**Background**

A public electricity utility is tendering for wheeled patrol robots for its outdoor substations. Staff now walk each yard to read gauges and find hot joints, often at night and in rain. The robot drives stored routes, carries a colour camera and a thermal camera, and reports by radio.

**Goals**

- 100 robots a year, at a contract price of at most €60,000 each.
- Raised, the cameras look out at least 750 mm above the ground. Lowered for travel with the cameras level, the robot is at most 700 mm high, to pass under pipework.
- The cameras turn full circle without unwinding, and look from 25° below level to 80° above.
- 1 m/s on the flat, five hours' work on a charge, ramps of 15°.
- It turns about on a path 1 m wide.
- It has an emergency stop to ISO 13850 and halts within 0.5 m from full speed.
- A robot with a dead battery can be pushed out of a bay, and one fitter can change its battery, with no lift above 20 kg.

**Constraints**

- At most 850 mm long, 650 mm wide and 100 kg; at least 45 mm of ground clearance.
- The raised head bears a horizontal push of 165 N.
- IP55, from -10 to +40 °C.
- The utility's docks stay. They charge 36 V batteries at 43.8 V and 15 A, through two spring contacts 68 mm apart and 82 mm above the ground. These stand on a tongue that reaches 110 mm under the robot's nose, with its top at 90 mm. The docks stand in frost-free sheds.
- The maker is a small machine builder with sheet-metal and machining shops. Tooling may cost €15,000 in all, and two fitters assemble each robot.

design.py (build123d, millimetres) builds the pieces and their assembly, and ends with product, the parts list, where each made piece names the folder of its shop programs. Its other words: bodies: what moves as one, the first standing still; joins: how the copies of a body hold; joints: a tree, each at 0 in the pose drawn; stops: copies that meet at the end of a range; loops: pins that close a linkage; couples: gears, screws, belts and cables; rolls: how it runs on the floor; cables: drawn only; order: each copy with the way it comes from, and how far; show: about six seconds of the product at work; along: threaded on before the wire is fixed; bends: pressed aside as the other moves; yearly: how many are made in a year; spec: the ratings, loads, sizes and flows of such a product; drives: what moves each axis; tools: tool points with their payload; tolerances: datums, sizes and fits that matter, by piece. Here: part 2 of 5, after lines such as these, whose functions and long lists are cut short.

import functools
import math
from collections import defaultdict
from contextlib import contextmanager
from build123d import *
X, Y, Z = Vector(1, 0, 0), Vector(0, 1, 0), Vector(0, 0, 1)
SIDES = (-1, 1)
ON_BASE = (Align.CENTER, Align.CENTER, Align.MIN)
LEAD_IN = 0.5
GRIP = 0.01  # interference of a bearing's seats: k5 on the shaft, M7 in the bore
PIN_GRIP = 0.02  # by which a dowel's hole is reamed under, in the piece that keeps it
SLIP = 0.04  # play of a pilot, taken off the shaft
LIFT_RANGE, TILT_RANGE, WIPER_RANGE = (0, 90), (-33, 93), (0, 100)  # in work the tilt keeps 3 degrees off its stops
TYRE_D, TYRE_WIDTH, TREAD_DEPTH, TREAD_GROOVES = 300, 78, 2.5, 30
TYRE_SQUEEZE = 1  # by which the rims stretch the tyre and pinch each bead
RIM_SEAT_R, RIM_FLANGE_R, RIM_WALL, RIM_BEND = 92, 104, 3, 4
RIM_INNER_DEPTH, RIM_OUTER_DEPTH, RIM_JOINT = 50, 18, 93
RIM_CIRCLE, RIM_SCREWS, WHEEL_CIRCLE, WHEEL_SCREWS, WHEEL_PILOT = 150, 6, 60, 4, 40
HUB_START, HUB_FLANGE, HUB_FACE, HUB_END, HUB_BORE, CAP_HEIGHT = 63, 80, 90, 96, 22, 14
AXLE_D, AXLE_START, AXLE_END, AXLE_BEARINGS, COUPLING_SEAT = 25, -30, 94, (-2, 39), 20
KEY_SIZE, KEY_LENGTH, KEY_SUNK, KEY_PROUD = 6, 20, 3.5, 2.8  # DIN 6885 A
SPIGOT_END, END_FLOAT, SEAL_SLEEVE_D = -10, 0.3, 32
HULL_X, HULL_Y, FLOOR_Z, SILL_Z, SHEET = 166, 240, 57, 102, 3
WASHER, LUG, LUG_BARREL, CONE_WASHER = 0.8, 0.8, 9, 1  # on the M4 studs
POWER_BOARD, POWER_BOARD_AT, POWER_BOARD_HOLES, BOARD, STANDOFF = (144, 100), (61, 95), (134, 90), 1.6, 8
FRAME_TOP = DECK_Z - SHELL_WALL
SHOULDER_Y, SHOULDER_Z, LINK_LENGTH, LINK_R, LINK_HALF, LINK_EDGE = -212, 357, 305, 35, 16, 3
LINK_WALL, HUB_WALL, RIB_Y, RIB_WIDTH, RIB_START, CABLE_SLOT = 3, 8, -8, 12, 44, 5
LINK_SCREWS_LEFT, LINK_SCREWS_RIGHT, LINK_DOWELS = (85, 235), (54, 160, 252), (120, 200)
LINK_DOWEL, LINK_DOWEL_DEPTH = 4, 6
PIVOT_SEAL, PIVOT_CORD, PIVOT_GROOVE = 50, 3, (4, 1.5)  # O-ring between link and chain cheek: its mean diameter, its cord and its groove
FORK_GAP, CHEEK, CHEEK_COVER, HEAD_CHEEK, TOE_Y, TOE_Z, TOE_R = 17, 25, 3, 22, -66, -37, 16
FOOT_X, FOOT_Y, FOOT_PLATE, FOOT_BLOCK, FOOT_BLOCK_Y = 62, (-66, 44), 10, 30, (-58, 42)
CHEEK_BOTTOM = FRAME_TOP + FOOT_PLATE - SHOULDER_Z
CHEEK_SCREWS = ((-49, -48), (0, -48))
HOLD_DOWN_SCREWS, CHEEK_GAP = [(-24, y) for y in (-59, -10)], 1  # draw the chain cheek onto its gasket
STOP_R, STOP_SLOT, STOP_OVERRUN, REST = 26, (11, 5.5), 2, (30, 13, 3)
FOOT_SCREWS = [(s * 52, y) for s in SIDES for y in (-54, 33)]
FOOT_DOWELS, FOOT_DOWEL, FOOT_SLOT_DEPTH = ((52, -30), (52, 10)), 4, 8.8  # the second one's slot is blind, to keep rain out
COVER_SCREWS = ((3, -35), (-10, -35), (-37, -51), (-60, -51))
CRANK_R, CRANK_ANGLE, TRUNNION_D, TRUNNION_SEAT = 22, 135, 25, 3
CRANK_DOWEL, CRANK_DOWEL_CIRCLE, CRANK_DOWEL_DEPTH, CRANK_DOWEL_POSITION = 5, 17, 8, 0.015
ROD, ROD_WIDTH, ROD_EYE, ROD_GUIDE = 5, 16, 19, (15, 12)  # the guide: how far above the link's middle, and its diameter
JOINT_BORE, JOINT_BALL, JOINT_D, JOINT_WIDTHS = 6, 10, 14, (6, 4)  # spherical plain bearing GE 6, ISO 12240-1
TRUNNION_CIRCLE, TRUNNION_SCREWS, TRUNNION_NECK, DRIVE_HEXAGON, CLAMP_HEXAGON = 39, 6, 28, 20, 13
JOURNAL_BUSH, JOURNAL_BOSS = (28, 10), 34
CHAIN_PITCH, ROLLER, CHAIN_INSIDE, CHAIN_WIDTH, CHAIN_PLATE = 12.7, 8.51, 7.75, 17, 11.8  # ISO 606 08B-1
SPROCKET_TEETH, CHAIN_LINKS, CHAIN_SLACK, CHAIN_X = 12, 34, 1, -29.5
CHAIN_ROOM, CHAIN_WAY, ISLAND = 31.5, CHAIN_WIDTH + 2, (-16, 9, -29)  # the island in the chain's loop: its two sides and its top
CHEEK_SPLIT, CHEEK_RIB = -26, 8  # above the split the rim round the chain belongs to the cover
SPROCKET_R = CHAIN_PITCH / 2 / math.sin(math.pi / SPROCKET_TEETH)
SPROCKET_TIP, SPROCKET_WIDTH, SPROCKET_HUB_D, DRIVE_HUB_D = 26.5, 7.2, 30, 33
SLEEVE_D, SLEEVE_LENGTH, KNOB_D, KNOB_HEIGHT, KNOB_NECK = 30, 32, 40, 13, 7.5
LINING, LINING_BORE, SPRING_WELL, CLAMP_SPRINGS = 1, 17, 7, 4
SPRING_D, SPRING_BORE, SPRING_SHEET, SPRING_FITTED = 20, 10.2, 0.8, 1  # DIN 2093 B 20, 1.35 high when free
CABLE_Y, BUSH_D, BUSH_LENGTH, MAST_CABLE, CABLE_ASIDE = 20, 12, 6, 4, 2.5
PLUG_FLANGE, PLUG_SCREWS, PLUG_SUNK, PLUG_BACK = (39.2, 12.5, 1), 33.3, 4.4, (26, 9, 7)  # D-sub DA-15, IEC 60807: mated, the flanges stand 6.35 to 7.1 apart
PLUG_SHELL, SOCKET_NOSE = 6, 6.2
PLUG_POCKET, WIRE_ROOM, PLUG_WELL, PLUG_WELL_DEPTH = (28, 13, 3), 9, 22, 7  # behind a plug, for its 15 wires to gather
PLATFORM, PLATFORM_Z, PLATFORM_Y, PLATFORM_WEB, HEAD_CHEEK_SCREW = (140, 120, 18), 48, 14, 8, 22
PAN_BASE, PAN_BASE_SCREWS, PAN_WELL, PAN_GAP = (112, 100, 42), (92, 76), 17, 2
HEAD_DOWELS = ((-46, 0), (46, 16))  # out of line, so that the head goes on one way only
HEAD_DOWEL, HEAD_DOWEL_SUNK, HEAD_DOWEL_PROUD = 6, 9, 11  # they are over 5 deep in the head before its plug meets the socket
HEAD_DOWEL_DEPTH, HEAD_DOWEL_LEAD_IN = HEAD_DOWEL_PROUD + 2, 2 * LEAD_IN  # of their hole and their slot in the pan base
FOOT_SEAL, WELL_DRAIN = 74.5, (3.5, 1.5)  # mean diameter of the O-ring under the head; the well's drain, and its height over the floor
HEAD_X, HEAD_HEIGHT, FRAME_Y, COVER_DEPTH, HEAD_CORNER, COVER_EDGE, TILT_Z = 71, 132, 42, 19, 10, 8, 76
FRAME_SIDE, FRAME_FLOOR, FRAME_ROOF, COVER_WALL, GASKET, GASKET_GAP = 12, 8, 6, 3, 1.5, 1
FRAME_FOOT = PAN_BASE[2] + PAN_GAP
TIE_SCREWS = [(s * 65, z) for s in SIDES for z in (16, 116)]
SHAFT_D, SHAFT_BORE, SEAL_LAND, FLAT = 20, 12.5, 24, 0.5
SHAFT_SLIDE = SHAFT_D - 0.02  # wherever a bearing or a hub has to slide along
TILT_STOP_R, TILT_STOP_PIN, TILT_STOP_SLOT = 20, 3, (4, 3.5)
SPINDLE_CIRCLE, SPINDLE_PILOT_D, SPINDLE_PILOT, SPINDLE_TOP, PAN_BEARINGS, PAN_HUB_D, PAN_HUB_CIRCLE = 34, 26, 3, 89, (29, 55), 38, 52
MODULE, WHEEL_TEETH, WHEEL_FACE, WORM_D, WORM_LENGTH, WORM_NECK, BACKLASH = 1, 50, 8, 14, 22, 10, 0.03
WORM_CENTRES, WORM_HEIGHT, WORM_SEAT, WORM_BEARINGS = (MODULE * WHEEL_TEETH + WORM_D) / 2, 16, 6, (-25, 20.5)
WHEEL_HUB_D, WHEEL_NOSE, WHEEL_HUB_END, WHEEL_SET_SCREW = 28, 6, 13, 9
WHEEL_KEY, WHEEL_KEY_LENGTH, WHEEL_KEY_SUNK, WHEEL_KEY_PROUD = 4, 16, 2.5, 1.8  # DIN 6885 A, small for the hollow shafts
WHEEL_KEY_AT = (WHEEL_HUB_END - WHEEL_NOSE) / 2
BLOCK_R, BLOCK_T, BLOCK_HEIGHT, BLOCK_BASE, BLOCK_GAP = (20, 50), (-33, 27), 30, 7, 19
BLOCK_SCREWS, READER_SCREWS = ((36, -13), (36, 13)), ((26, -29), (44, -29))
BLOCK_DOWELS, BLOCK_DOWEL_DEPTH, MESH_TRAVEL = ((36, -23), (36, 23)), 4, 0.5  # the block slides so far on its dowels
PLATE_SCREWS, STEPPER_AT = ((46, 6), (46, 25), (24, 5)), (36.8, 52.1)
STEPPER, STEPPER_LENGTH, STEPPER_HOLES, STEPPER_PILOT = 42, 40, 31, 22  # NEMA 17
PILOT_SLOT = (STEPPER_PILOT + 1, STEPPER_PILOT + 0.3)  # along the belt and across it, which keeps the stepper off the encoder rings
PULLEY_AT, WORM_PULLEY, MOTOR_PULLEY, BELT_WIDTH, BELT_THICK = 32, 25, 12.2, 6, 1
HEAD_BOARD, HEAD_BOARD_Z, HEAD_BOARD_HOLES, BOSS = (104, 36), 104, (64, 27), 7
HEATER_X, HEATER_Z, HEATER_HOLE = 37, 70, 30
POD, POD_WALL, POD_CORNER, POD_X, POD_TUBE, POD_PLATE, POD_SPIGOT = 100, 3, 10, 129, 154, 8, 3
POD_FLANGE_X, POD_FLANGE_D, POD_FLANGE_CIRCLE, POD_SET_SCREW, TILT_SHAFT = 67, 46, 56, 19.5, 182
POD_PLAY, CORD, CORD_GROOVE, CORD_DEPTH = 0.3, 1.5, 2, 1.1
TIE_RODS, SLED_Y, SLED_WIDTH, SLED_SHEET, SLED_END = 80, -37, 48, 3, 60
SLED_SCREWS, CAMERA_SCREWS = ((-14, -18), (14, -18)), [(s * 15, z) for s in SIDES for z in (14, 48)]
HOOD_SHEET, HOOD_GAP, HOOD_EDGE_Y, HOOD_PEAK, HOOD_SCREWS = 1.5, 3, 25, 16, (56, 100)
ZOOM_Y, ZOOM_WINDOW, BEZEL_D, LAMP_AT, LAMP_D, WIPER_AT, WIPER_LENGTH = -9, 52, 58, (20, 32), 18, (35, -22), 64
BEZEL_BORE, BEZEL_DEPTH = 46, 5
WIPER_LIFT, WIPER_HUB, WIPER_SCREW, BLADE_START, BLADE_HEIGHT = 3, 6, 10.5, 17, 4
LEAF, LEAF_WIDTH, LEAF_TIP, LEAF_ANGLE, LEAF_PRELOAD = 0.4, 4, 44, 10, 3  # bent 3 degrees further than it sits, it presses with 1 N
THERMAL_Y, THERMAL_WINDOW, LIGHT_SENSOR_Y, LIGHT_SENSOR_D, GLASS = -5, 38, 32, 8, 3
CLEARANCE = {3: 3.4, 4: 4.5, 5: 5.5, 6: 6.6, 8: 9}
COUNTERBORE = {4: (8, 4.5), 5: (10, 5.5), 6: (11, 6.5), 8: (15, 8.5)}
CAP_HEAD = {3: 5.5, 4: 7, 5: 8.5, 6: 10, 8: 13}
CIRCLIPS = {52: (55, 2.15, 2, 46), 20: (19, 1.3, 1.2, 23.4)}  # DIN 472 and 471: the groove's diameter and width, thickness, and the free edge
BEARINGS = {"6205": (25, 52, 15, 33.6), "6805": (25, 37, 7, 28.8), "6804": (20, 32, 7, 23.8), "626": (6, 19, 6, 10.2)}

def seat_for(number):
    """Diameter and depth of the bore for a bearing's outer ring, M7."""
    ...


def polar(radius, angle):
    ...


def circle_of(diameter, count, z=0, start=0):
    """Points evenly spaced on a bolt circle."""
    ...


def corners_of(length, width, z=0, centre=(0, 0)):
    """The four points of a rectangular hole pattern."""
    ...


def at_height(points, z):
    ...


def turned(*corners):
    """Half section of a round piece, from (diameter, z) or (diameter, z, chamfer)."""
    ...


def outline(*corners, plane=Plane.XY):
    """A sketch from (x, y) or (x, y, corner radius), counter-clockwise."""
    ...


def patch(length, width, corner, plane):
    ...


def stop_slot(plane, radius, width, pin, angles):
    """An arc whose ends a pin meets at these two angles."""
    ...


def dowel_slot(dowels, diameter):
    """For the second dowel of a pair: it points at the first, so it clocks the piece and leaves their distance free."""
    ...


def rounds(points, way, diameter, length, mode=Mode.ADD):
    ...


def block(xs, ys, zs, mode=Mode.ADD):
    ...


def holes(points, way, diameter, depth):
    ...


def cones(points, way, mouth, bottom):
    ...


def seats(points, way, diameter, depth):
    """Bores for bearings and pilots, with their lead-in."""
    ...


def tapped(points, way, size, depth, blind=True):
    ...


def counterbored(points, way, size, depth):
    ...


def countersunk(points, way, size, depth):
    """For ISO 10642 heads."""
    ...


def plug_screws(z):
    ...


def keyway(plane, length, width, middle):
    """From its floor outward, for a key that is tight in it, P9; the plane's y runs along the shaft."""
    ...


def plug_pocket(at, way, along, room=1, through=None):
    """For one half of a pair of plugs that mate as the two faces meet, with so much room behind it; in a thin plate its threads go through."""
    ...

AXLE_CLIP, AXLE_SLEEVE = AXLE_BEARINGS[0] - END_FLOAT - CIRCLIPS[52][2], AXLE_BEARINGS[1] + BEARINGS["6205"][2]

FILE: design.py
def make_seal_sleeve():
    """The hub is clamped against it, and it against the outer bearing; the seal runs on it."""
    with BuildPart() as sleeve:
        revolve(turned((AXLE_D + SLIP, AXLE_SLEEVE, 0.3), (SEAL_SLEEVE_D, AXLE_SLEEVE, LEAD_IN), (SEAL_SLEEVE_D, HUB_START, 0.3), (AXLE_D + SLIP, HUB_START, 0.3)), Axis.Z)
    return sleeve.part


def make_hub():
    with BuildPart() as hub:
        revolve(turned((HUB_BORE, HUB_START, 0.3), (WHEEL_PILOT, HUB_START, LEAD_IN), (WHEEL_PILOT, HUB_FLANGE), (78, HUB_FLANGE, LEAD_IN),
                       (78, HUB_FACE, LEAD_IN), (WHEEL_PILOT - 0.2, HUB_FACE), (WHEEL_PILOT - 0.2, HUB_END, LEAD_IN), (HUB_BORE, HUB_END, LEAD_IN)), Axis.Z)
        block((0, HUB_BORE / 2 + KEY_PROUD), (-KEY_SIZE / 2, KEY_SIZE / 2), (HUB_START, HUB_END), Mode.SUBTRACT)
        tapped(circle_of(WHEEL_CIRCLE, WHEEL_SCREWS, HUB_FACE, 45), -Z, 8, HUB_FACE - HUB_FLANGE, blind=False)
    return hub.part


def make_hub_cap():
    with BuildPart() as cap:
        revolve(turned((0, 0), (WHEEL_PILOT - 1, 0, LEAD_IN), (WHEEL_PILOT - 1, CAP_HEIGHT, 1.5), (0, CAP_HEIGHT)), Axis.Z)
        counterbored([(0, 0, CAP_HEIGHT)], -Z, 8, CAP_HEIGHT)
    return cap.part


def rim_half(depth):
    """A spun dish: disc, bead seat and flange."""
    tight, wide, bore = RIM_BEND, RIM_BEND + RIM_WALL, RIM_SEAT_R - RIM_WALL
    with BuildPart() as rim:
        revolve(outline((WHEEL_PILOT / 2, 0), (RIM_SEAT_R, 0, wide), (RIM_SEAT_R, depth - RIM_WALL, tight), (RIM_FLANGE_R, depth - RIM_WALL),
                        (RIM_FLANGE_R, depth), (bore, depth, wide), (bore, RIM_WALL, tight), (WHEEL_PILOT / 2, RIM_WALL), plane=Plane.XZ), Axis.Z)
        holes(circle_of(WHEEL_CIRCLE, WHEEL_SCREWS, start=45), Z, CLEARANCE[8], RIM_WALL)
        holes(circle_of(RIM_CIRCLE, RIM_SCREWS), Z, CLEARANCE[5], RIM_WALL)
    return rim.part


def make_inner_rim():
    return rim_half(RIM_INNER_DEPTH)


def make_outer_rim():
    return rim_half(RIM_OUTER_DEPTH)


# Mast: cheeks, links and trunnions are drawn flat, with z along the pivots


def chain_ways():
    """One for each strand, through the foot and its gasket."""
    with BuildSketch() as ways:
        for near, far in ((ISLAND[0], -CHAIN_ROOM), (ISLAND[1], CHAIN_ROOM)):
            with Locations((CHAIN_X, (near + far) / 2)):
                RectangleRounded(CHAIN_WAY, abs(far - near), 3)
    return ways.sketch


def make_mast_foot():
    with BuildPart() as foot:
        extrude(outline((-FOOT_X, FOOT_Y[0], 8), (FOOT_X, FOOT_Y[0], 8), (FOOT_X, FOOT_Y[1], 8), (-FOOT_X, FOOT_Y[1], 8)), amount=FOOT_PLATE)
        block((-FORK_GAP, FORK_GAP), FOOT_BLOCK_Y, (FOOT_PLATE, FOOT_BLOCK))
        countersunk(at_height(FOOT_SCREWS, FOOT_PLATE), -Z, 6, FOOT_PLATE)
        seats(at_height(FOOT_DOWELS[:1], 0), Z, FOOT_DOWEL, FOOT_PLATE)
        extrude(dowel_slot(FOOT_DOWELS, FOOT_DOWEL), amount=FOOT_SLOT_DEPTH, mode=Mode.SUBTRACT)
        extrude(dowel_slot(FOOT_DOWELS, FOOT_DOWEL + 2 * LEAD_IN), amount=LEAD_IN, taper=45, mode=Mode.SUBTRACT)
        counterbored(at_height(HOLD_DOWN_SCREWS, 0), Z, 4, FOOT_PLATE)
        holes([(0, CABLE_Y, FOOT_BLOCK)], -Z, BUSH_D, FOOT_BLOCK)
        plug_pocket((0, CABLE_Y, 0), Z, Y, WIRE_ROOM)
        tapped([(FORK_GAP, y, SHOULDER_Z - FRAME_TOP + z) for y, z in CHEEK_SCREWS], -X, 8, 2 * FORK_GAP, blind=False)
        extrude(chain_ways(), amount=FOOT_PLATE, mode=Mode.SUBTRACT)
    return foot.part


def make_cheek_gasket():
    """Lies under the chain cheek and its cover, and keeps rain out of the chain's ways."""
    with BuildPart() as gasket:
        block((-FORK_GAP - CHEEK, -FORK_GAP), (TOE_Y, LINK_R), (0, 1.5 * CHEEK_GAP))
        extrude(chain_ways(), amount=1.5 * CHEEK_GAP, mode=Mode.SUBTRACT)
        holes(at_height(HOLD_DOWN_SCREWS, 0), Z, 8.2, 1.5 * CHEEK_GAP)
    return gasket.part


def make_mast_rest():
    """The link lies on it when the mast is down."""
    with BuildPart() as rest:
        extrude(patch(*REST[:2], 2, Plane.XY), amount=REST[2])
    return rest.part


def cheek_outline(gap=0):
    with BuildSketch() as shape:
        add(outline((TOE_Y, CHEEK_BOTTOM + gap), (LINK_R, CHEEK_BOTTOM + gap), (LINK_R, 0), (-LINK_R, 0), (-LINK_R, TOE_Z, 7), (TOE_Y, TOE_Z, TOE_R)))
        Circle(LINK_R)
    return shape.sketch


def crank_seat(thickness):
    """Pilot, screw and dowels of a crank trunnion, in a cheek whose inner face is z = 0."""
    seats([(0, 0, 0)], Z, TRUNNION_D + SLIP, TRUNNION_SEAT)
    counterbored([(0, 0, thickness)], -Z, 8, thickness)
    holes(circle_of(CRANK_DOWEL_CIRCLE, 2, TRUNNION_SEAT, CRANK_ANGLE), Z, CRANK_DOWEL, CRANK_DOWEL_DEPTH + 1)


def make_anchor_cheek():
    """The right cheek; it holds the lower crank of the levelling rod, and its slot stops the link upright and just under the rest."""
    with BuildPart() as cheek:
        extrude(cheek_outline(), amount=CHEEK)
        fillet(cheek.edges().group_by(Axis.Z)[-1], 2)
        crank_seat(CHEEK)
        counterbored(at_height(CHEEK_SCREWS, CHEEK), -Z, 8, CHEEK)
        ends = (180 + LIFT_RANGE[0] - STOP_OVERRUN, 180 + LIFT_RANGE[1])
        extrude(stop_slot(Plane.XY, STOP_R, STOP_SLOT[0], CAP_HEAD[6], ends), amount=STOP_SLOT[1], dir=Z, mode=Mode.SUBTRACT)
    return cheek.part


def chain_room():
    with BuildSketch() as room:
        with Locations((0, CHEEK_BOTTOM / 2)):
            SlotCenterToCenter(-CHEEK_BOTTOM, 2 * CHAIN_ROOM, rotation=90)
    return room.sketch


def make_chain_cheek():
    """The left cheek; its inner face is z = 0. Round the sprocket it has no rim, so that the chain is laid on from above;
    below, the strands pass an island that takes the screws, and a rib carries the bush's boss down to it."""
    depth, (left, right, top), (seat, length) = CHEEK - CHEEK_COVER, ISLAND, JOURNAL_BUSH
    with BuildPart() as cheek:
        extrude(cheek_outline(CHEEK_GAP), amount=-depth)
        with BuildSketch(Plane.XY.offset(-depth)):
            add(chain_room())
            with Locations((0, CHEEK_SPLIT)):
                Rectangle(4 * LINK_R, 2 * LINK_R, align=(Align.CENTER, Align.MIN))
            add(outline((left, 2 * CHEEK_BOTTOM), (right, 2 * CHEEK_BOTTOM), (right, top, 3), (left, top, 3)), mode=Mode.SUBTRACT)
        extrude(amount=CHAIN_WAY, mode=Mode.SUBTRACT)
        with BuildSketch() as rib:
            Circle(JOURNAL_BOSS / 2)
            add(outline((left, top - 10), (right, top - 10), (right, 0), (left, 0)))
            fillet([v for v in rib.vertices() if top < v.Y < -1], 7)
        extrude(amount=-CHEEK_RIB)
        rounds([(0, 0, 0)], -Z, JOURNAL_BOSS, length)
        seats([(0, 0, -length)], Z, seat, length)
        counterbored(at_height(CHEEK_SCREWS, -depth), Z, 8, depth)
        tapped(at_height(COVER_SCREWS, -depth), Z, 3, 8)
        tapped([(y, CHEEK_BOTTOM + CHEEK_GAP, x + FORK_GAP) for x, y in HOLD_DOWN_SCREWS], Y, 4, 10.5)
    return cheek.part


def make_chain_cover():
    """A cup, whose rim goes round the sprocket; it leaves a joint of 0.2 for sealant."""
    with BuildPart() as cover:
        extrude(cheek_outline(CHEEK_GAP), amount=CHEEK_COVER)
        with BuildSketch(Plane.XY.offset(CHEEK_COVER)):
            add(cheek_outline(CHEEK_GAP))
            add(chain_room(), mode=Mode.SUBTRACT)
            with Locations((0, CHEEK_SPLIT + 0.2)):
                Rectangle(4 * LINK_R, 2 * LINK_R, align=(Align.CENTER, Align.MIN), mode=Mode.INTERSECT)
        extrude(amount=CHAIN_WAY - 0.2)
        fillet(cover.edges().group_by(Axis.Z)[0], 2)
        holes([(0, 0, 0)], Z, LINING_BORE, CHEEK_COVER)
        countersunk(at_height(COVER_SCREWS, 0), Z, 3, CHEEK_COVER)
    return cover.part


def make_head_cheek():
    with BuildPart() as cheek:
        with BuildSketch():
            Circle(LINK_R)
            Rectangle(2 * LINK_R, PLATFORM_Z, align=(Align.CENTER, Align.MIN))
        extrude(amount=HEAD_CHEEK)
        fillet(cheek.edges().group_by(Axis.Z)[-1], 2)
        crank_seat(HEAD_CHEEK)
        tapped([(s * HEAD_CHEEK_SCREW, PLATFORM_Z, HEAD_CHEEK / 2) for s in SIDES], -Y, 6, 16)
    return cheek.part


def link_half(side):
    """One half of the link, from the seam at z = 0 toward that side: a rib parts the rod from the cable."""
    out, room = side * Z, 2 * (LINK_R - LINK_WALL)
    near, far = (LINK_SCREWS_LEFT, LINK_SCREWS_RIGHT)[::-side]
    seat, width = seat_for("6805")
    with BuildPart() as half:
        with BuildSketch(), Locations((LINK_LENGTH / 2, 0)):
            SlotCenterToCenter(LINK_LENGTH, 2 * LINK_R)
        extrude(amount=side * LINK_HALF)
        fillet(half.edges().group_by(Axis(Vector(), out))[-1], LINK_EDGE)
        for deep in (False, True):
            with BuildSketch():
                with Locations((LINK_LENGTH / 2, 0)):
                    if deep:
                        RectangleRounded(LINK_LENGTH - 2 * (RIB_START - 14), room, 6)
                    else:
                        SlotCenterToCenter(LINK_LENGTH, room)
                with Locations((LINK_LENGTH / 2, RIB_Y)):
                    SlotOverall(LINK_LENGTH - 2 * RIB_START, RIB_WIDTH, mode=Mode.SUBTRACT)
            extrude(amount=side * (LINK_HALF - (LINK_WALL if deep else HUB_WALL)), mode=Mode.SUBTRACT)
        with BuildSketch():  # the cable swings in these gaps of the rim
            Polygon((0, 0), polar(60, -155), (-20, -60), (27, -60), (27, -20), align=None)
            with Locations((LINK_LENGTH, 0)):
                Polygon((0, 0), polar(70, -40), polar(70, 20), polar(70, 82), align=None)
        extrude(amount=side * CABLE_SLOT / 2, mode=Mode.SUBTRACT)
        gap = ROD / 2 + 0.5
        rounds([(LINK_LENGTH / 2, ROD_GUIDE[0], side * gap)], out, ROD_GUIDE[1], LINK_HALF - LINK_WALL - gap)  # keeps the rod from buckling
        wall = side * (LINK_HALF - HUB_WALL)
        for x in (0, LINK_LENGTH) if side > 0 else (LINK_LENGTH,):
            seats([(x, 0, wall)], out, seat, width)
            holes([(x, 0, wall)], out, round(seat) - 3, HUB_WALL)
        if side > 0:
            tapped([(-STOP_R, 0, wall)], out, 6, HUB_WALL, blind=False)  # for the stop screw
        else:
            seats([(0, 0, wall)], out, TRUNNION_NECK, HUB_WALL)
            tapped(circle_of(TRUNNION_CIRCLE, TRUNNION_SCREWS, wall), out, 4, HUB_WALL, blind=False)
            with BuildSketch(Plane.XY.offset(-LINK_HALF)):
                Circle((PIVOT_SEAL + PIVOT_GROOVE[0]) / 2)
                Circle((PIVOT_SEAL - PIVOT_GROOVE[0]) / 2, mode=Mode.SUBTRACT)
            extrude(amount=PIVOT_GROOVE[1], mode=Mode.SUBTRACT)
        counterbored([(x, RIB_Y, side * LINK_HALF) for x in near], -out, 4, LINK_HALF)
        tapped([(x, RIB_Y, 0) for x in far], out, 4, 10)
        dowels = [(x, RIB_Y, 0) for x in LINK_DOWELS]
        if side > 0:
            holes(dowels, out, LINK_DOWEL - PIN_GRIP, LINK_DOWEL_DEPTH)
        else:
            holes(dowels[:1], out, LINK_DOWEL, LINK_DOWEL_DEPTH)
            extrude(dowel_slot(dowels, LINK_DOWEL), amount=LINK_DOWEL_DEPTH, dir=out, mode=Mode.SUBTRACT)
    return half.part


def make_left_link():
    return link_half(-1)


def make_right_link():
    return link_half(1)


CRANK_BACK, CRANK_END = -5, FORK_GAP + TRUNNION_SEAT - (LINK_HALF - HUB_WALL)
CRANK_STUD = JOINT_WIDTHS[0]


def trunnion_section(flange, back):
    """Flange, neck and bearing seat; z = 0 is the inside of the link's wall."""
    return turned((0, back), (flange, back), (flange, -0.5), (TRUNNION_NECK, -0.5), (TRUNNION_NECK, 0), (TRUNNION_D + GRIP, 0),
                  (TRUNNION_D + GRIP, CRANK_END, LEAD_IN), (0, CRANK_END))


def make_crank_trunnion():
    """A pivot that is fast to a cheek; crank and stud for the levelling rod are cut from the solid."""
    with BuildPart() as crank:
        with BuildSketch(Plane.XY.offset(CRANK_BACK)):
            Circle(15)
            with Locations((CRANK_R / 2, 0)):
                SlotCenterToCenter(CRANK_R, ROD_WIDTH)
            fillet([v for v in vertices() if v.X < CRANK_R - 1 and abs(v.Y) > 1], 10)
        extrude(amount=-CRANK_BACK - 0.5)
        revolve(trunnion_section(TRUNNION_NECK + 1, CRANK_BACK), Axis.Z)
        rounds([(CRANK_R, 0, CRANK_BACK)], -Z, JOINT_BORE + GRIP, CRANK_STUD)
        tapped([(0, 0, CRANK_END)], -Z, 8, CRANK_END - CRANK_BACK, blind=False)
        holes(circle_of(CRANK_DOWEL_CIRCLE, 2, CRANK_END), -Z, CRANK_DOWEL - PIN_GRIP, CRANK_DOWEL_DEPTH)
    return crank.part


def make_idle_trunnion():
    """The left pivot of the head fork; its flange keeps the rod on the crank's stud."""
    with BuildPart() as trunnion:
        revolve(trunnion_section(38, -4), Axis.Z)
        tapped([(0, 0, CRANK_END)], -Z, 8, CRANK_END + 4, blind=False)
    return trunnion.part


LIVE_BUSH = FORK_GAP - (LINK_HALF - HUB_WALL)
LIVE_SPROCKET, LIVE_TEETH = LIVE_BUSH + JOURNAL_BUSH[1] + 0.5, LIVE_BUSH - FORK_GAP - CHAIN_X
LIVE_COVER = LIVE_BUSH + CHEEK - CHEEK_COVER
LIVE_SLEEVE = LIVE_COVER + CHEEK_COVER + LINING
LIVE_END = LIVE_SLEEVE + 13

def make_live_trunnion():
    """The driven pivot of the link: journal, a hexagon 0.02 tight in the sprocket, and a smaller one on which the clamp sleeve slides."""
    neck, journal = TRUNNION_NECK - SLIP, TRUNNION_D - SLIP
    with BuildPart() as trunnion:
        revolve(turned((0, -4), (50, -4, LEAD_IN), (50, 0, 0.3), (neck, 0), (neck, LIVE_BUSH - 0.5, 0.3), (journal, LIVE_BUSH - 0.5),
                       (journal, LIVE_SPROCKET, 0.3), (0, LIVE_SPROCKET)), Axis.Z)
        for flats, end in ((DRIVE_HEXAGON + PIN_GRIP, LIVE_COVER - LINING - 0.5), (CLAMP_HEXAGON - SLIP, LIVE_END)):
            with BuildSketch(Plane.XY.offset(LIVE_SPROCKET)):
                RegularPolygon(flats / 2, 6, major_radius=False)
            extrude(amount=end - LIVE_SPROCKET)
        tapped([(0, 0, LIVE_END)], -Z, 8, 18)
        countersunk(circle_of(TRUNNION_CIRCLE, TRUNNION_SCREWS, -4), Z, 4, 4)
    return trunnion.part


def sprocket_teeth(plane):
    seat, flank = ROLLER / 2 + 0.05, 31
    apex = -seat / math.sin(math.radians(flank))
    reach, half = polar(18, flank)
    with BuildSketch(plane) as teeth:
        Circle(SPROCKET_TIP)
        with PolarLocations(SPROCKET_R, SPROCKET_TEETH):
            add(outline((apex, 0, seat), (apex + reach, -half), (apex + reach, half)), mode=Mode.SUBTRACT)
    return teeth.sketch


def sprocket_blank():
    """It bears on the trunnion's shoulder at z = 0; its recess clears the cheek's boss."""
    back, end = LIVE_TEETH - LIVE_SPROCKET - SPROCKET_WIDTH / 2, LIVE_COVER - LINING - LIVE_SPROCKET
    with BuildPart() as blank:
        extrude(sprocket_teeth(Plane.XY.offset(back)), amount=SPROCKET_WIDTH)
        Cylinder(SPROCKET_HUB_D / 2, end, align=ON_BASE)
        holes([(0, 0, back)], Z, JOURNAL_BOSS + 1, -back)
        seats([(0, 0, 0)], Z, DRIVE_HEXAGON, end)
    return blank.part


def make_mast_sprocket():
    """Fast on the trunnion for good, so that the mast never leaves its self-locking drive or its encoder."""
    with BuildPart() as sprocket:
        add(sprocket_blank())
        with BuildSketch():
            RegularPolygon(DRIVE_HEXAGON / 2, 6, major_radius=False)
        extrude(amount=LIVE_COVER, mode=Mode.SUBTRACT)
    return sprocket.part


def make_clamp_sleeve():
    """Knob and disc springs pinch the chain cover between it and the sprocket: 5 N m of drag, which keeps the mast from rattling."""
    well, floor = SPRING_D + 0.4, SLEEVE_LENGTH - SPRING_WELL
    with BuildPart() as sleeve:
        revolve(turned((CLAMP_HEXAGON, 0), (SLEEVE_D, 0, LEAD_IN), (SLEEVE_D, SLEEVE_LENGTH, 1), (well, SLEEVE_LENGTH, LEAD_IN), (well, floor), (CLAMP_HEXAGON, floor)), Axis.Z)
        with BuildSketch():
            RegularPolygon(CLAMP_HEXAGON / 2, 6, major_radius=False)
        extrude(amount=floor, mode=Mode.SUBTRACT)
    return sleeve.part


def make_levelling_rod():
    eyes = [(0, 0, 0), (LINK_LENGTH, 0, 0)]
    with BuildPart() as rod:
        with BuildSketch():
            with Locations((LINK_LENGTH / 2, 0)):
                Rectangle(LINK_LENGTH, ROD_WIDTH)
            with Locations(*eyes):
                Circle(ROD_EYE / 2)
            fillet([v for v in vertices() if 1 < v.X < LINK_LENGTH - 1], 10)
        extrude(amount=ROD)
        holes(eyes, Z, JOINT_D - GRIP, ROD)
    return rod.part


def cheek_screws(z):
    return corners_of(2 * FORK_GAP + HEAD_CHEEK, 2 * HEAD_CHEEK_SCREW, z, (0, -PLATFORM_Y))


def make_platform():
    """Its web fills the fork between the head cheeks, and roofs the gap in the link's rim."""
    length, width, height = PLATFORM
    with BuildPart() as platform:
        with BuildSketch():
            RectangleRounded(length, width, 4)
        extrude(amount=height)
        with BuildSketch(), Locations((0, -PLATFORM_Y)):
            RectangleRounded(2 * FORK_GAP - 0.2, 2 * LINK_R, 2)
        extrude(amount=-PLATFORM_WEB)
        counterbored(cheek_screws(height), -Z, 6, height)
        counterbored(corners_of(*PAN_BASE_SCREWS), Z, 6, height)
        holes(at_height(HEAD_DOWELS, height), -Z, HEAD_DOWEL - PIN_GRIP, HEAD_DOWEL_SUNK)
        holes([(0, 0, -PLATFORM_WEB)], Z, BUSH_D, PLATFORM_WEB + height)
        plug_pocket((0, 0, height), -Z, X, WIRE_ROOM)
        with BuildSketch(Plane.XY.offset(height)):  # an O-ring keeps rain from the plug
            Circle((FOOT_SEAL + CORD_GROOVE) / 2)
            Circle((FOOT_SEAL - CORD_GROOVE) / 2, mode=Mode.SUBTRACT)
        extrude(amount=-CORD_DEPTH, mode=Mode.SUBTRACT)
    return platform.part


# Head

PLUG_WELL_FLOOR = PLUG_SUNK + PLUG_BACK[2]


def make_pan_base():
    length, width, height = PAN_BASE
    with BuildPart() as base:
        with BuildSketch():
            RectangleRounded(length, width, 10)
        extrude(amount=height)
        fillet(base.edges().group_by(Axis.Z)[-1], 2)
        holes([(0, 0, height)], -Z, 70, height - PAN_WELL)
        plug_pocket((0, 0, 0), Z, X)
        holes([(0, width / 2, PAN_WELL + WELL_DRAIN[1])], -Y, WELL_DRAIN[0], width / 2 - 30)  # drains the well to its floor
        seats([(0, 0, PAN_WELL)], -Z, SPINDLE_PILOT_D, SPINDLE_PILOT + 0.5)
        holes([(0, 0, PLUG_WELL_FLOOR)], Z, PLUG_WELL, PAN_WELL - PLUG_WELL_FLOOR)
        holes(circle_of(SPINDLE_CIRCLE, 4, PAN_WELL, 45), -Z, CLEARANCE[4], PAN_WELL)
        holes(circle_of(SPINDLE_CIRCLE, 4, 0, 45), Z, COUNTERBORE[4][0], 7)
        tapped(corners_of(*PAN_BASE_SCREWS), Z, 6, 16)
        mouth = HEAD_DOWEL + 2 * HEAD_DOWEL_LEAD_IN
        holes(at_height(HEAD_DOWELS[:1], 0), Z, HEAD_DOWEL, HEAD_DOWEL_DEPTH)
        cones(at_height(HEAD_DOWELS[:1], 0), Z, mouth, HEAD_DOWEL)
        extrude(dowel_slot(HEAD_DOWELS, HEAD_DOWEL), amount=HEAD_DOWEL_DEPTH, mode=Mode.SUBTRACT)
        extrude(dowel_slot(HEAD_DOWELS, mouth), amount=HEAD_DOWEL_LEAD_IN, taper=45, mode=Mode.SUBTRACT)
    return base.part


def wheel_keyway(middle, side):
    return keyway((Plane.YZ if side > 0 else Plane.YZ.rotated((0, 0, 180))).offset(SHAFT_D / 2 - WHEEL_KEY_SUNK), WHEEL_KEY_LENGTH, WHEEL_KEY, middle + WHEEL_KEY_AT)


def make_pan_spindle():
    """Its mouth is a funnel for the wires of the plug under it."""
    flange, wheel = PAN_WELL + 7, FRAME_FOOT + FRAME_FLOOR + WORM_HEIGHT
    seat_end, mouth, pilot = PAN_BEARINGS[0] + BEARINGS["6804"][2], PAN_WELL - SPINDLE_PILOT, SPINDLE_PILOT_D - SLIP
    with BuildPart() as spindle:
        revolve(turned((SHAFT_BORE, PAN_WELL + PLUG_WELL_DEPTH), (PLUG_WELL, PAN_WELL), (PLUG_WELL, mouth, LEAD_IN),
                       (pilot, mouth, LEAD_IN), (pilot, PAN_WELL), (44, PAN_WELL, 0.3), (44, flange, 0.3),
                       (SEAL_LAND, flange), (SEAL_LAND, PAN_BEARINGS[0], LEAD_IN), (SHAFT_D + GRIP, PAN_BEARINGS[0]), (SHAFT_D + GRIP, seat_end),
                       (SHAFT_SLIDE, seat_end + 1), (SHAFT_SLIDE, SPINDLE_TOP, LEAD_IN), (SHAFT_BORE, SPINDLE_TOP, LEAD_IN)), Axis.Z)
        tapped(circle_of(SPINDLE_CIRCLE, 4, PAN_WELL, 45), Z, 4, 7, blind=False)
        block((-SHAFT_D, SHAFT_D), (-SHAFT_D, FLAT - SHAFT_D / 2), (wheel + WHEEL_SET_SCREW - 4, wheel + WHEEL_SET_SCREW + 4), Mode.SUBTRACT)
        extrude(wheel_keyway(wheel, 1), amount=WHEEL_KEY, mode=Mode.SUBTRACT)
    return spindle.part


def make_pan_hub():
    seat, width = seat_for("6804")
    low, high = PAN_BEARINGS
    with BuildPart() as hub:
        revolve(turned((seat, low - 4, LEAD_IN), (42, low - 4, LEAD_IN), (42, FRAME_FOOT - 6), (62, FRAME_FOOT - 6, LEAD_IN), (62, FRAME_FOOT, LEAD_IN),
                       (PAN_HUB_D - SLIP, FRAME_FOOT), (PAN_HUB_D - SLIP, high + width, LEAD_IN), (seat, high + width, LEAD_IN), (seat, high),
                       (round(seat) - 3, high), (round(seat) - 3, low + width), (seat, low + width)), Axis.Z)
        holes(circle_of(PAN_HUB_CIRCLE, 4, FRAME_FOOT, 45), -Z, CLEARANCE[4], 6)
    return hub.part


FRAME_ROOM = HEAD_X - FRAME_SIDE
PAN_DRIVE = Plane((0, 0, FRAME_FLOOR), x_dir=Y, z_dir=Z).location
TILT_DRIVE = Plane((-FRAME_ROOM, 0, TILT_Z), x_dir=-Y, z_dir=X).location


def head_ring(floor=FRAME_FLOOR, corner=9):
    """The outline of the head seen from the front, and the room in it."""
    with BuildSketch() as outer:
        RectangleRounded(2 * HEAD_X, HEAD_HEIGHT, HEAD_CORNER, align=(Align.CENTER, Align.MIN))
    with BuildSketch() as room:
        with Locations((0, floor)):
            RectangleRounded(2 * FRAME_ROOM, HEAD_HEIGHT - floor - FRAME_ROOF, corner, align=(Align.CENTER, Align.MIN))
    return outer.sketch, room.sketch


def make_head_frame():
    outer, room = head_ring()
    seat, _ = seat_for("6804")
    with BuildPart() as frame:
        extrude(Plane.XZ * outer, amount=FRAME_Y, both=True)
        extrude(Plane.XZ * room, amount=FRAME_Y, both=True, mode=Mode.SUBTRACT)
        for s in SIDES:
            seats([(s * HEAD_X, 0, TILT_Z)], -s * X, seat, FRAME_SIDE - 1)
            holes([(s * HEAD_X, 0, TILT_Z)], -s * X, round(seat) - 2, FRAME_SIDE)  # passes the encoder's ring, on its shaft
            side = Plane((s * HEAD_X, 0, TILT_Z), x_dir=Y, z_dir=-X)
            extrude(stop_slot(side, TILT_STOP_R, TILT_STOP_SLOT[0], TILT_STOP_PIN, TILT_RANGE), amount=TILT_STOP_SLOT[1], dir=-s * X, mode=Mode.SUBTRACT)
        seats([(0, 0, 0)], Z, PAN_HUB_D, FRAME_FLOOR)
        tapped(circle_of(PAN_HUB_CIRCLE, 4, start=45), Z, 4, FRAME_FLOOR, blind=False)
        holes([(x, -FRAME_Y, z) for x, z in TIE_SCREWS], Y, CLEARANCE[4], 2 * FRAME_Y)
        for drive, wall, way in ((PAN_DRIVE, FRAME_FLOOR, Z), (TILT_DRIVE, FRAME_SIDE, X)):
            counterbored([(drive * Pos(r, t, -wall)).position for r, t in BLOCK_SCREWS], way, 4, wall)
            holes([(drive * Pos(r, t, -wall)).position for r, t in BLOCK_DOWELS], way, 4 - PIN_GRIP, wall)
    return frame.part


def head_cover(bosses):
    """A shallow pan with its rim at z = 0, and bosses inside."""
    outer, room = head_ring(FRAME_FLOOR - 1, 7)
    floor = COVER_DEPTH - COVER_WALL
    with BuildPart() as cover:
        extrude(outer, amount=COVER_DEPTH)
        fillet(cover.edges().group_by(Axis.Z)[-1], COVER_EDGE)
        extrude(room, amount=floor, mode=Mode.SUBTRACT)
        rounds(at_height(bosses, floor), -Z, 8, BOSS)
        tapped(at_height(bosses, floor - BOSS), Z, 3, 6)
    return cover.part


HEATER_SCREWS = [(HEATER_X, HEATER_Z + s * HEATER_HOLE) for s in SIDES]
HEAD_BOARD_SCREWS = corners_of(*HEAD_BOARD_HOLES, centre=(0, HEAD_BOARD_Z))


def make_front_cover():
    with BuildPart() as cover:
        add(head_cover(HEATER_SCREWS))
        tapped(at_height(TIE_SCREWS, 0), Z, 4, 11)
    return cover.part


def make_rear_cover():
    with BuildPart() as cover:
        add(head_cover(HEAD_BOARD_SCREWS))
        holes(at_height(TIE_SCREWS, 0), Z, CLEARANCE[4], COVER_DEPTH)
        holes(at_height(TIE_SCREWS, COVER_DEPTH), -Z, COUNTERBORE[4][0], 13)
    return cover.part


def make_cover_gasket():
    outer, room = head_ring(FRAME_FLOOR - 1, 7)
    with BuildPart() as gasket:
        extrude(outer, amount=GASKET)
        extrude(room, amount=GASKET, mode=Mode.SUBTRACT)
        holes(at_height(TIE_SCREWS, 0), Z, 8.2, GASKET)
    return gasket.part


def make_head_board():
    with BuildPart() as board:
        Box(*HEAD_BOARD, BOARD, align=ON_BASE)
        holes(corners_of(*HEAD_BOARD_HOLES), Z, 3.2, BOARD)
    return board.part


def make_worm_block():
    """Slots let it slide toward the wheel, to set the mesh; x points from the wheel to the worm, y along the worm, z away from the wall."""
    seat, _ = seat_for("626")
    with BuildPart() as holder:
        block(BLOCK_R, BLOCK_T, (0, BLOCK_HEIGHT))
        block(BLOCK_R, (-BLOCK_GAP, BLOCK_GAP), (BLOCK_BASE - 1, BLOCK_HEIGHT), Mode.SUBTRACT)
        seats([(WORM_CENTRES, BLOCK_T[1], WORM_HEIGHT)], -Y, seat, BLOCK_T[1] - WORM_BEARINGS[0])
        holes([(WORM_CENTRES, BLOCK_T[1], WORM_HEIGHT)], -Y, round(seat) - 5, BLOCK_T[1] - BLOCK_T[0])
        tapped(at_height(BLOCK_SCREWS, 0), Z, 4, BLOCK_BASE, blind=False)
        with BuildSketch(), Locations(*BLOCK_DOWELS):
            SlotCenterToCenter(MESH_TRAVEL, 4 + PIN_GRIP)
        extrude(amount=BLOCK_DOWEL_DEPTH + 0.8, mode=Mode.SUBTRACT)
        tapped([(r, BLOCK_T[1], w) for r, w in PLATE_SCREWS], -Y, 3, 5.8)
        tapped([(r, t, BLOCK_HEIGHT) for r, t in READER_SCREWS], -Z, 3, 5)
    return holder.part


def make_motor_plate():
    """Holds the worm's bearing in and carries the stepper, which slides in its holes to tighten the belt."""
    left, right, top = STEPPER_AT[0] - STEPPER / 2, STEPPER_AT[0] + STEPPER / 2, STEPPER_AT[1] + STEPPER / 2
    with BuildPart() as plate:
        extrude(outline((left, 0.5, 3), (right, 0.5, 3), (right, top, 3), (left, top, 3)), amount=SHEET)
        holes([(WORM_CENTRES, WORM_HEIGHT, 0)], Z, 14, SHEET)
        with BuildSketch(Plane(STEPPER_AT, x_dir=Vector(STEPPER_AT) - Vector(WORM_CENTRES, WORM_HEIGHT), z_dir=Z)):
            SlotOverall(*PILOT_SLOT)
        extrude(amount=SHEET, mode=Mode.SUBTRACT)
        holes(corners_of(STEPPER_HOLES, STEPPER_HOLES, centre=STEPPER_AT), Z, 3.8, SHEET)
        holes(at_height(PLATE_SCREWS, 0), Z, CLEARANCE[3], SHEET)
    return plate.part


WORM_LEAD, WORM_ROOT, WORM_TIP = math.pi * MODULE, WORM_D - 2.5 * MODULE, WORM_D + 2 * MODULE
WORM_END, WORM_JOURNAL = PULLEY_AT + 14, WORM_SEAT + GRIP / 2


def worm_gap(diameter):
    """Width of the worm's groove at that diameter."""
    return WORM_LEAD / 2 + BACKLASH + (diameter - WORM_D) * math.tan(math.radians(20))


def worm_blank():
    tail, drive = WORM_BEARINGS
    shoulder, half, seat = tail + BEARINGS["626"][2], WORM_LENGTH / 2, WORM_JOURNAL
    with BuildPart() as blank:
        revolve(turned((0, tail), (seat, tail, LEAD_IN), (seat, shoulder), (WORM_NECK, shoulder, 0.3), (WORM_NECK, -half), (WORM_TIP, -half),
                       (WORM_TIP, half), (WORM_NECK, half), (WORM_NECK, drive, 0.3), (seat, drive), (seat, WORM_END, LEAD_IN), (0, WORM_END)), Axis.Z)
    return blank.part


def make_worm():
    """Single start, right-handed; its groove crosses z = 0 on the -y side."""
    over = WORM_TIP + 0.6
    with BuildSketch(Plane.XZ) as groove:
        Polygon(*[(d / 2, s * worm_gap(d) / 2) for d, s in ((WORM_ROOT, -1), (over, -1), (over, 1), (WORM_ROOT, 1))], align=None)
    turn = Solid.sweep(groove.sketch.face(), Edge.make_helix(WORM_LEAD, WORM_LEAD, WORM_D / 2), is_frenet=True)
    with BuildPart() as worm:
        add(worm_blank())
        for k in range(-4, 5):
            add(Pos(0, 0, (k - 0.75) * WORM_LEAD) * turn, mode=Mode.SUBTRACT)
        block((-WORM_SEAT, WORM_SEAT), (WORM_SEAT / 2 - FLAT, WORM_SEAT), (PULLEY_AT + BELT_WIDTH + 2, WORM_END), Mode.SUBTRACT)
    return worm.part


def wheel_teeth(z):
    """The teeth at that height, as a hob of the worm's form leaves them: they wrap round the worm."""
    pitch, hob = MODULE * WHEEL_TEETH / 2, WORM_TIP / 2 + 0.25 * MODULE
    root, tip = WORM_CENTRES - math.sqrt(hob ** 2 - z ** 2), min(pitch + 1.5 * MODULE, WORM_CENTRES - math.sqrt((WORM_D / 2 - MODULE) ** 2 - z ** 2))

    def gap_edge(radius, side):
        swept = []
        for angle in (k / 4 for k in range(-120, 121)):
            across, along = polar(radius, angle)
            off_axis, turn = math.hypot(WORM_CENTRES - across, z), math.atan2(z, WORM_CENTRES - across)
            if off_axis <= hob + 0.001:
                thread = WORM_LEAD - worm_gap(2 * off_axis) + 2 * BACKLASH
                swept.append(side * angle + math.degrees((thread / 2 - side * (along - MODULE / 2 * turn)) / pitch))
        return side * max(swept)

    def flank(gap, side):
        return [polar(r, 360 * gap / WHEEL_TEETH + gap_edge(max(r, root + 0.4 * MODULE), side)) for r in (root, (root + tip) / 2, tip)]

    rise, fall = flank(-0.5, 1), flank(0.5, -1)
    with BuildLine() as tooth:
        ThreePointArc(*rise)
        Line(rise[-1], fall[-1])
        ThreePointArc(*fall[::-1])
        Line(fall[0], flank(0.5, 1)[0])
    with BuildSketch(Plane.XY.offset(z)) as teeth:
        make_face([edge.rotate(Axis.Z, 360 * k / WHEEL_TEETH) for k in range(WHEEL_TEETH) for edge in tooth.edges()])
    return teeth.sketch


def make_worm_wheel():
    half, nose, rim = WHEEL_FACE / 2, BEARINGS["6804"][3] - 0.4, WHEEL_HUB_D + 4
    with BuildPart() as wheel:
        loft([wheel_teeth(k * half / 2) for k in range(-2, 3)])
        holes([(0, 0, -WHEEL_FACE)], Z, rim - 2, 2 * WHEEL_FACE)
        revolve(turned((SHAFT_D, -WHEEL_NOSE, 0.3), (nose, -WHEEL_NOSE), (nose, -half), (rim, -half), (rim, half), (WHEEL_HUB_D, half),
                       (WHEEL_HUB_D, WHEEL_HUB_END, 0.3), (SHAFT_D, WHEEL_HUB_END, LEAD_IN)), Axis.Z)
        block((-WHEEL_KEY / 2, WHEEL_KEY / 2), (0, -SHAFT_D / 2 - WHEEL_KEY_PROUD), (-WHEEL_NOSE, WHEEL_HUB_END), Mode.SUBTRACT)
        holes([(0, 0, WHEEL_SET_SCREW)], -X, 4, WHEEL_HUB_D)
    return wheel.part


TILT_WINDOW, TILT_SEAT = (14, 50), POD_FLANGE_X - BEARINGS["6804"][2]
TILT_FLATS = (-POD_FLANGE_X - POD_SET_SCREW, -FRAME_ROOM + WORM_HEIGHT + WHEEL_SET_SCREW, POD_FLANGE_X + POD_SET_SCREW)


def make_tilt_shaft():
    """A tube with flats for three set screws and a window for the cameras' leads, all toward +y, and the worm wheel's keyway."""
    end, bore, (groove, groove_width, *_) = TILT_SHAFT / 2, SHAFT_BORE - 0.5, CIRCLIPS[20]
    with BuildPart() as shaft:
        revolve(turned((bore, -end, LEAD_IN), (SHAFT_SLIDE, -end, LEAD_IN), (SHAFT_SLIDE, TILT_SEAT - groove_width), (groove, TILT_SEAT - groove_width),
                       (groove, TILT_SEAT), (SHAFT_SLIDE, TILT_SEAT), (SHAFT_SLIDE, end, LEAD_IN), (bore, end, LEAD_IN)), Axis.Z)
        for s in SIDES:  # only the two bearing seats are tight
            revolve(turned((groove, s * TILT_SEAT), (SHAFT_D + GRIP, s * TILT_SEAT), (SHAFT_D + GRIP, s * POD_FLANGE_X), (groove, s * POD_FLANGE_X)), Axis.Z)
        for z in TILT_FLATS:
            block((-SHAFT_D, SHAFT_D), (SHAFT_D / 2 - FLAT, SHAFT_D), (z - 3.5, z + 3.5), Mode.SUBTRACT)
        with BuildSketch(Plane.XZ):
            with Locations((0, sum(TILT_WINDOW) / 2)):
                SlotOverall(TILT_WINDOW[1] - TILT_WINDOW[0], 9, rotation=90)
        extrude(amount=-SHAFT_D, mode=Mode.SUBTRACT)
        extrude(wheel_keyway(WORM_HEIGHT - FRAME_ROOM, -1), amount=WHEEL_KEY, mode=Mode.SUBTRACT)
    return shaft.part


# Pods: z points along the line of sight, y is up

POD_INSIDE = POD_X - POD / 2 + POD_WALL - POD_FLANGE_X
POD_FACE, POD_ROOM = POD_TUBE / 2 + POD_PLATE, POD_TUBE / 2 - POD_SPIGOT


def make_pod_flange():
    end = TILT_SHAFT / 2 - POD_FLANGE_X
    with BuildPart() as flange:
        revolve(turned((SHAFT_D + SLIP, 0, 0.3), (SEAL_LAND, 0, LEAD_IN), (SEAL_LAND, 5), (POD_FLANGE_D - 0.1, 5, LEAD_IN), (POD_FLANGE_D - 0.1, POD_INSIDE),
                       (66, POD_INSIDE, 0.3), (66, end, LEAD_IN), (SHAFT_D + SLIP, end, LEAD_IN)), Axis.Z)
        tapped(circle_of(POD_FLANGE_CIRCLE, 4, end, 45), -Z, 4, end - POD_INSIDE, blind=False)
        tapped([(0, 0, POD_SET_SCREW)], Y, 5, 40, blind=False)
        holes([(0, TILT_STOP_R, 5)], Z, TILT_STOP_PIN - PIN_GRIP, 8)
    return flange.part


def make_pod_tube():
    with BuildPart() as tube:
        with BuildSketch():
            RectangleRounded(POD, POD, POD_CORNER)
            RectangleRounded(POD - 2 * POD_WALL, POD - 2 * POD_WALL, POD_CORNER - POD_WALL, mode=Mode.SUBTRACT)
        extrude(amount=POD_TUBE / 2, both=True)
        holes([(POD / 2, 0, 0)], -X, POD_FLANGE_D, POD_WALL)
        holes([(POD / 2, y, z) for y, z, _ in circle_of(POD_FLANGE_CIRCLE, 4, start=45)], -X, CLEARANCE[4], POD_WALL)
        tapped([(x, POD / 2, z) for x, z, _ in corners_of(*HOOD_SCREWS)], -Y, 3, POD_WALL, blind=False)
    return tube.part


def round_spigot(grow=0):
    """The outline of a pod plate's spigot, or a line so far outside it."""
    with BuildSketch() as shape:
        RectangleRounded(*[POD - 2 * (POD_WALL + POD_PLAY - grow)] * 2, POD_CORNER - POD_WALL + grow)
    return shape.sketch


def pod_plate():
    """An end plate with a spigot for the tube, and round that the groove of an O-ring; it bears on z = 0."""
    with BuildPart() as plate:
        with BuildSketch():
            RectangleRounded(POD, POD, POD_CORNER)
        extrude(amount=POD_PLATE)
        fillet(plate.edges().group_by(Axis.Z)[-1], 2)
        extrude(round_spigot(CORD_GROOVE) - round_spigot(), amount=CORD_DEPTH, mode=Mode.SUBTRACT)
        extrude(round_spigot(), amount=-POD_SPIGOT)
    return plate.part


def pod_front(height, seat, depth, opening):
    with BuildPart() as front:
        add(pod_plate())
        tapped(corners_of(TIE_RODS, TIE_RODS, -POD_SPIGOT), Z, 4, 6.5)
        holes([(0, height, POD_PLATE)], -Z, seat, depth)
        holes([(0, height, POD_PLATE)], -Z, opening, POD_PLATE + POD_SPIGOT)
    return front.part


def make_thermal_front():
    with BuildPart() as front:
        add(pod_front(THERMAL_Y, THERMAL_WINDOW + 0.6, GLASS, THERMAL_WINDOW - 8))
        holes([(0, LIGHT_SENSOR_Y, POD_PLATE)], -Z, LIGHT_SENSOR_D + 0.1, POD_PLATE + POD_SPIGOT)
    return front.part


def make_zoom_front():
    with BuildPart() as front:
        add(pod_front(ZOOM_Y, BEZEL_D + 0.2, BEZEL_DEPTH, BEZEL_BORE))
        holes([(s * LAMP_AT[0], LAMP_AT[1], POD_PLATE) for s in SIDES], -Z, LAMP_D + 0.1, POD_PLATE + POD_SPIGOT)
        tapped([(*WIPER_AT, POD_PLATE)], -Z, 8, POD_PLATE + POD_SPIGOT, blind=False)
    return front.part


def make_window_bezel():
    """The bright ring round the zoom window; it lies flush, so that the wiper passes over it."""
    seat, ledge = ZOOM_WINDOW + 0.4, BEZEL_DEPTH - GLASS
    with BuildPart() as bezel:
        revolve(turned((BEZEL_BORE, 0), (BEZEL_D, 0, 0.3), (BEZEL_D, BEZEL_DEPTH, 0.3), (seat, BEZEL_DEPTH, 0.3), (seat, ledge), (BEZEL_BORE, ledge)), Axis.Z)
    return bezel.part


def make_pod_back():
    with BuildPart() as back:
        add(pod_plate())
        holes(corners_of(TIE_RODS, TIE_RODS, POD_PLATE), -Z, CLEARANCE[4], POD_PLATE + POD_SPIGOT)
        tapped(at_height(SLED_SCREWS, -POD_SPIGOT), Z, 4, 7.2)
    return back.part


def make_camera_sled():
    low, back, t = SLED_Y - SLED_SHEET, -POD_ROOM, SLED_SHEET
    with BuildPart() as sled:
        extrude(outline((low, back, 2 * t), (-10, back), (-10, back + t), (SLED_Y, back + t, t), (SLED_Y, SLED_END), (low, SLED_END), plane=Plane.YZ),
                amount=SLED_WIDTH / 2, both=True)
        holes(at_height(SLED_SCREWS, back), Z, CLEARANCE[4], t)
        holes([(x, low, z) for x, z in CAMERA_SCREWS], Y, CLEARANCE[3], t)
    return sled.part


def make_hood():
    """A sunshield that stands off the pod and reaches past its window."""
    inner, radius = POD / 2 + HOOD_GAP, POD_CORNER + HOOD_GAP
    outer, peak = inner + HOOD_SHEET, POD_FACE + HOOD_PEAK
    with BuildPart() as hood:
        extrude(outline((outer, HOOD_EDGE_Y), (outer, outer, radius + HOOD_SHEET), (-outer, outer, radius + HOOD_SHEET), (-outer, HOOD_EDGE_Y),
                        (-inner, HOOD_EDGE_Y), (-inner, inner, radius), (inner, inner, radius), (inner, HOOD_EDGE_Y), plane=Plane.XY.offset(-POD_FACE)),
                amount=POD_FACE + peak)
        chamfer([e for e in hood.edges().filter_by(Axis.X).group_by(Axis.Y)[0] if e.center().Z > 0], 13)
        holes([(x, outer, z) for x, z, _ in corners_of(*HOOD_SCREWS)], -Y, CLEARANCE[3], HOOD_SHEET)
    return hood.part


def make_wiper_hub():
    with BuildPart() as hub:
        with BuildSketch():
            Circle(6)
            with Locations((0, WIPER_SCREW / 2)):
                SlotCenterToCenter(WIPER_SCREW, 8, rotation=90)
            fillet([v for v in vertices() if 0 < v.Y < 6], 4)
        extrude(amount=WIPER_HUB)
        holes([(0, 0, 0)], Z, 4, WIPER_HUB)
        tapped([(0, WIPER_SCREW, 0)], Z, 3, WIPER_HUB, blind=False)
        tapped([(0, 0, WIPER_HUB / 2)], -Y, 3, 8, blind=False)
    return hub.part


def leaf_drop(y):
    return (y - BLADE_START) * math.tan(math.radians(LEAF_ANGLE))


def make_wiper_arm():
    """A leaf spring on top of the hub, kept from turning by the shaft's end; it carries the blade by its middle."""
    tip, up = Vector(LEAF_TIP, -leaf_drop(LEAF_TIP)), Vector(polar(LEAF, 90 - LEAF_ANGLE))
    knee = BLADE_START + LEAF * math.tan(math.radians(LEAF_ANGLE / 2))
    with BuildPart() as arm:
        with BuildSketch():
            with Locations((0, WIPER_SCREW / 2)):
                SlotCenterToCenter(WIPER_SCREW, 8, rotation=90)
        extrude(amount=LEAF)
        extrude(outline((WIPER_SCREW, 0), (BLADE_START, 0, 2), (tip.X, tip.Y), (tip.X + up.X, tip.Y + up.Y), (knee, LEAF, 2 + LEAF), (WIPER_SCREW, LEAF),
                        plane=Plane.YZ), amount=LEAF_WIDTH / 2, both=True)
        holes([(0, 0, 0)], Z, 4.1, LEAF)
        holes([(0, WIPER_SCREW, 0)], Z, 3.2, LEAF)
    return arm.part


# Bought parts, drawn by their outsides; motors, reducers and cased units have the sizes of their class, not of one catalogue


def make_screw(kind, size, length):
    with BuildPart() as screw:
        if kind == "Cap screw":
            top, body = size, [(size, 0), (CAP_HEAD[size], 0), (CAP_HEAD[size], size, 0.1 * size)]
        elif kind == "Button screw":
            top, body = 0.55 * size, [(size, 0), (1.9 * size, 0), (1.9 * size, 0.1 * size), (1.5 * size, 0.35 * size), (0.8 * size, 0.55 * size)]
        elif kind == "Countersunk screw":
            top, body = 0, [(size, -0.62 * size), (2.24 * size, 0)]
        else:
            top, body = 0, [(size, 0)]
        revolve(turned((0, -length), (size, -length, 0.1 * size), *body, (0, top)), Axis.Z)
        if kind != "Tie rod":
            with BuildSketch(Plane.XY.offset(top)):
                RegularPolygon((0.4 if kind == "Cap screw" else 0.27) * size, 6, major_radius=False)
            extrude(amount=-0.4 * size, mode=Mode.SUBTRACT)
    return screw.part


def make_nut(size, flats, height, dome=0):
    with BuildPart() as nut:
        with BuildSketch():
            RegularPolygon(flats / 2, 6, major_radius=False)
        extrude(amount=height)
        if dome:
            revolve(outline((0, height), (0.47 * flats, height), (0.47 * flats, dome, 0.45 * flats), (0, dome), plane=Plane.XZ), Axis.Z)
        holes([(0, 0, 0)], Z, size, 0.6 * dome or height)
    return nut.part


def make_round(*corners):
    with BuildPart() as piece:
        revolve(turned(*corners), Axis.Z)
    return piece.part


def make_ring(bore, diameter, height):
    return make_round((bore, 0), (diameter, 0), (diameter, height), (bore, height))


def make_seal(bore, diameter, height):
    """Drawn as it comes: its lip is tight on the shaft, and its rim in the seat."""
    return make_ring(bore - 0.2, diameter + 0.2, height)


def make_cable_bush():
    with BuildPart() as bush:
        Cylinder(BUSH_D / 2 + 0.3, BUSH_LENGTH, align=ON_BASE)
        holes([(0, s * CABLE_ASIDE, 0) for s in SIDES], Z, MAST_CABLE, BUSH_LENGTH)
    return bush.part


def make_d_sub(male):
    """Its flange bears on z = 0, and its shell points to +z."""
    reach = PLUG_SHELL if male else SOCKET_NOSE
    with BuildPart() as half:
        extrude(patch(*PLUG_FLANGE[:2], 1.5, Plane.XY), amount=PLUG_FLANGE[2], dir=Z)
        extrude(patch(*PLUG_BACK[:2], 2, Plane.XY), amount=PLUG_BACK[2], dir=-Z)
        for grow, mode in ((0.6, Mode.ADD), (0.1, Mode.SUBTRACT)) if male else ((0, Mode.ADD),):
            extrude(patch(24.6 + 2 * grow, 7.8 + 2 * grow, 2.5 + grow, Plane.XY.offset(PLUG_FLANGE[2])), amount=reach, dir=Z, mode=mode)
        holes(plug_screws(0), Z, 3.1, PLUG_FLANGE[2])
    return half.part


def make_circlip(size):  # without its lugs
    groove, _, thickness, edge = CIRCLIPS[size]
    with BuildPart() as clip:
        add(make_ring(*sorted((groove, edge)), thickness))
        block((0, size), (-0.1 * size, 0.1 * size), (0, thickness), Mode.SUBTRACT)
    return clip.part

def make_joint_ball():
    with BuildPart() as ball:
        Sphere(JOINT_BALL / 2)
        Cylinder(JOINT_D / 2, JOINT_WIDTHS[0], mode=Mode.INTERSECT)
        Cylinder(JOINT_BORE / 2, JOINT_WIDTHS[0], mode=Mode.SUBTRACT)
    return ball.part


def make_joint_ring():
    with BuildPart() as ring:
        Cylinder(JOINT_D / 2, JOINT_WIDTHS[1])
        Sphere(JOINT_BALL / 2, mode=Mode.SUBTRACT)
    return ring.part


def make_disc_spring():
    """As fitted; it stands on its outer rim."""
    return make_round((SPRING_BORE, SPRING_FITTED - SPRING_SHEET), (SPRING_D, 0), (SPRING_D, SPRING_SHEET), (SPRING_BORE, SPRING_FITTED))


def make_pod_seal():
    path = round_spigot(CORD_GROOVE / 2).wire()
    with BuildPart() as ring:
        with BuildSketch(Plane(path @ 0, z_dir=path % 0)):
            Circle(CORD / 2)
        sweep(path=path)
    return ring.part


def make_disc(diameter, height):
    return make_round((0, 0), (diameter, 0, 0.3), (diameter, height, 0.3), (0, height))


def make_dowel(diameter, length):
    return make_round((0, 0), (diameter, 0, 0.1 * diameter), (diameter, length, 0.1 * diameter), (0, length))


def make_key(size, length):
    with BuildPart() as key:
        with BuildSketch(Plane.YZ):
            SlotOverall(length, size, rotation=90)
        extrude(amount=size)
    return key.part


def make_o_ring(diameter, cord):
    with BuildPart() as ring:
        Torus(diameter / 2, cord / 2)
    return ring.part


def make_ring_lug():
    """Bent square: the wire leaves along the stud."""
    with BuildPart() as lug:
        with BuildSketch(), Locations((LUG_BARREL / 2, 0)):
            SlotCenterToCenter(LUG_BARREL, 8)
        extrude(amount=LUG)
        rounds([(LUG_BARREL, 0, 0)], Z, 5.5, LUG_BARREL)
        holes([(0, 0, 0)], Z, 4.3, LUG)
    return lug.part


def tyre_section(inset):
    bead, seat = (RIM_INNER_DEPTH + RIM_OUTER_DEPTH) / 2 - RIM_WALL + TYRE_SQUEEZE, RIM_SEAT_R - TYRE_SQUEEZE
    half, crown = TYRE_WIDTH / 2 - inset, TYRE_D / 2 - inset
    with BuildSketch(Plane.XZ) as section:
        with BuildLine():
            FilletPolyline((RIM_FLANGE_R + 1, bead), (seat, bead), (seat, -bead), (RIM_FLANGE_R + 1, -bead), radius=RIM_BEND)
            for s in SIDES:
                ThreePointArc((RIM_FLANGE_R + 1, s * bead), (122, s * half), (crown - 11, s * (half - 7)))
            ThreePointArc((crown - 11, half - 7), (crown, 0), (crown - 11, 7 - half))
        make_face()
    return section.sketch
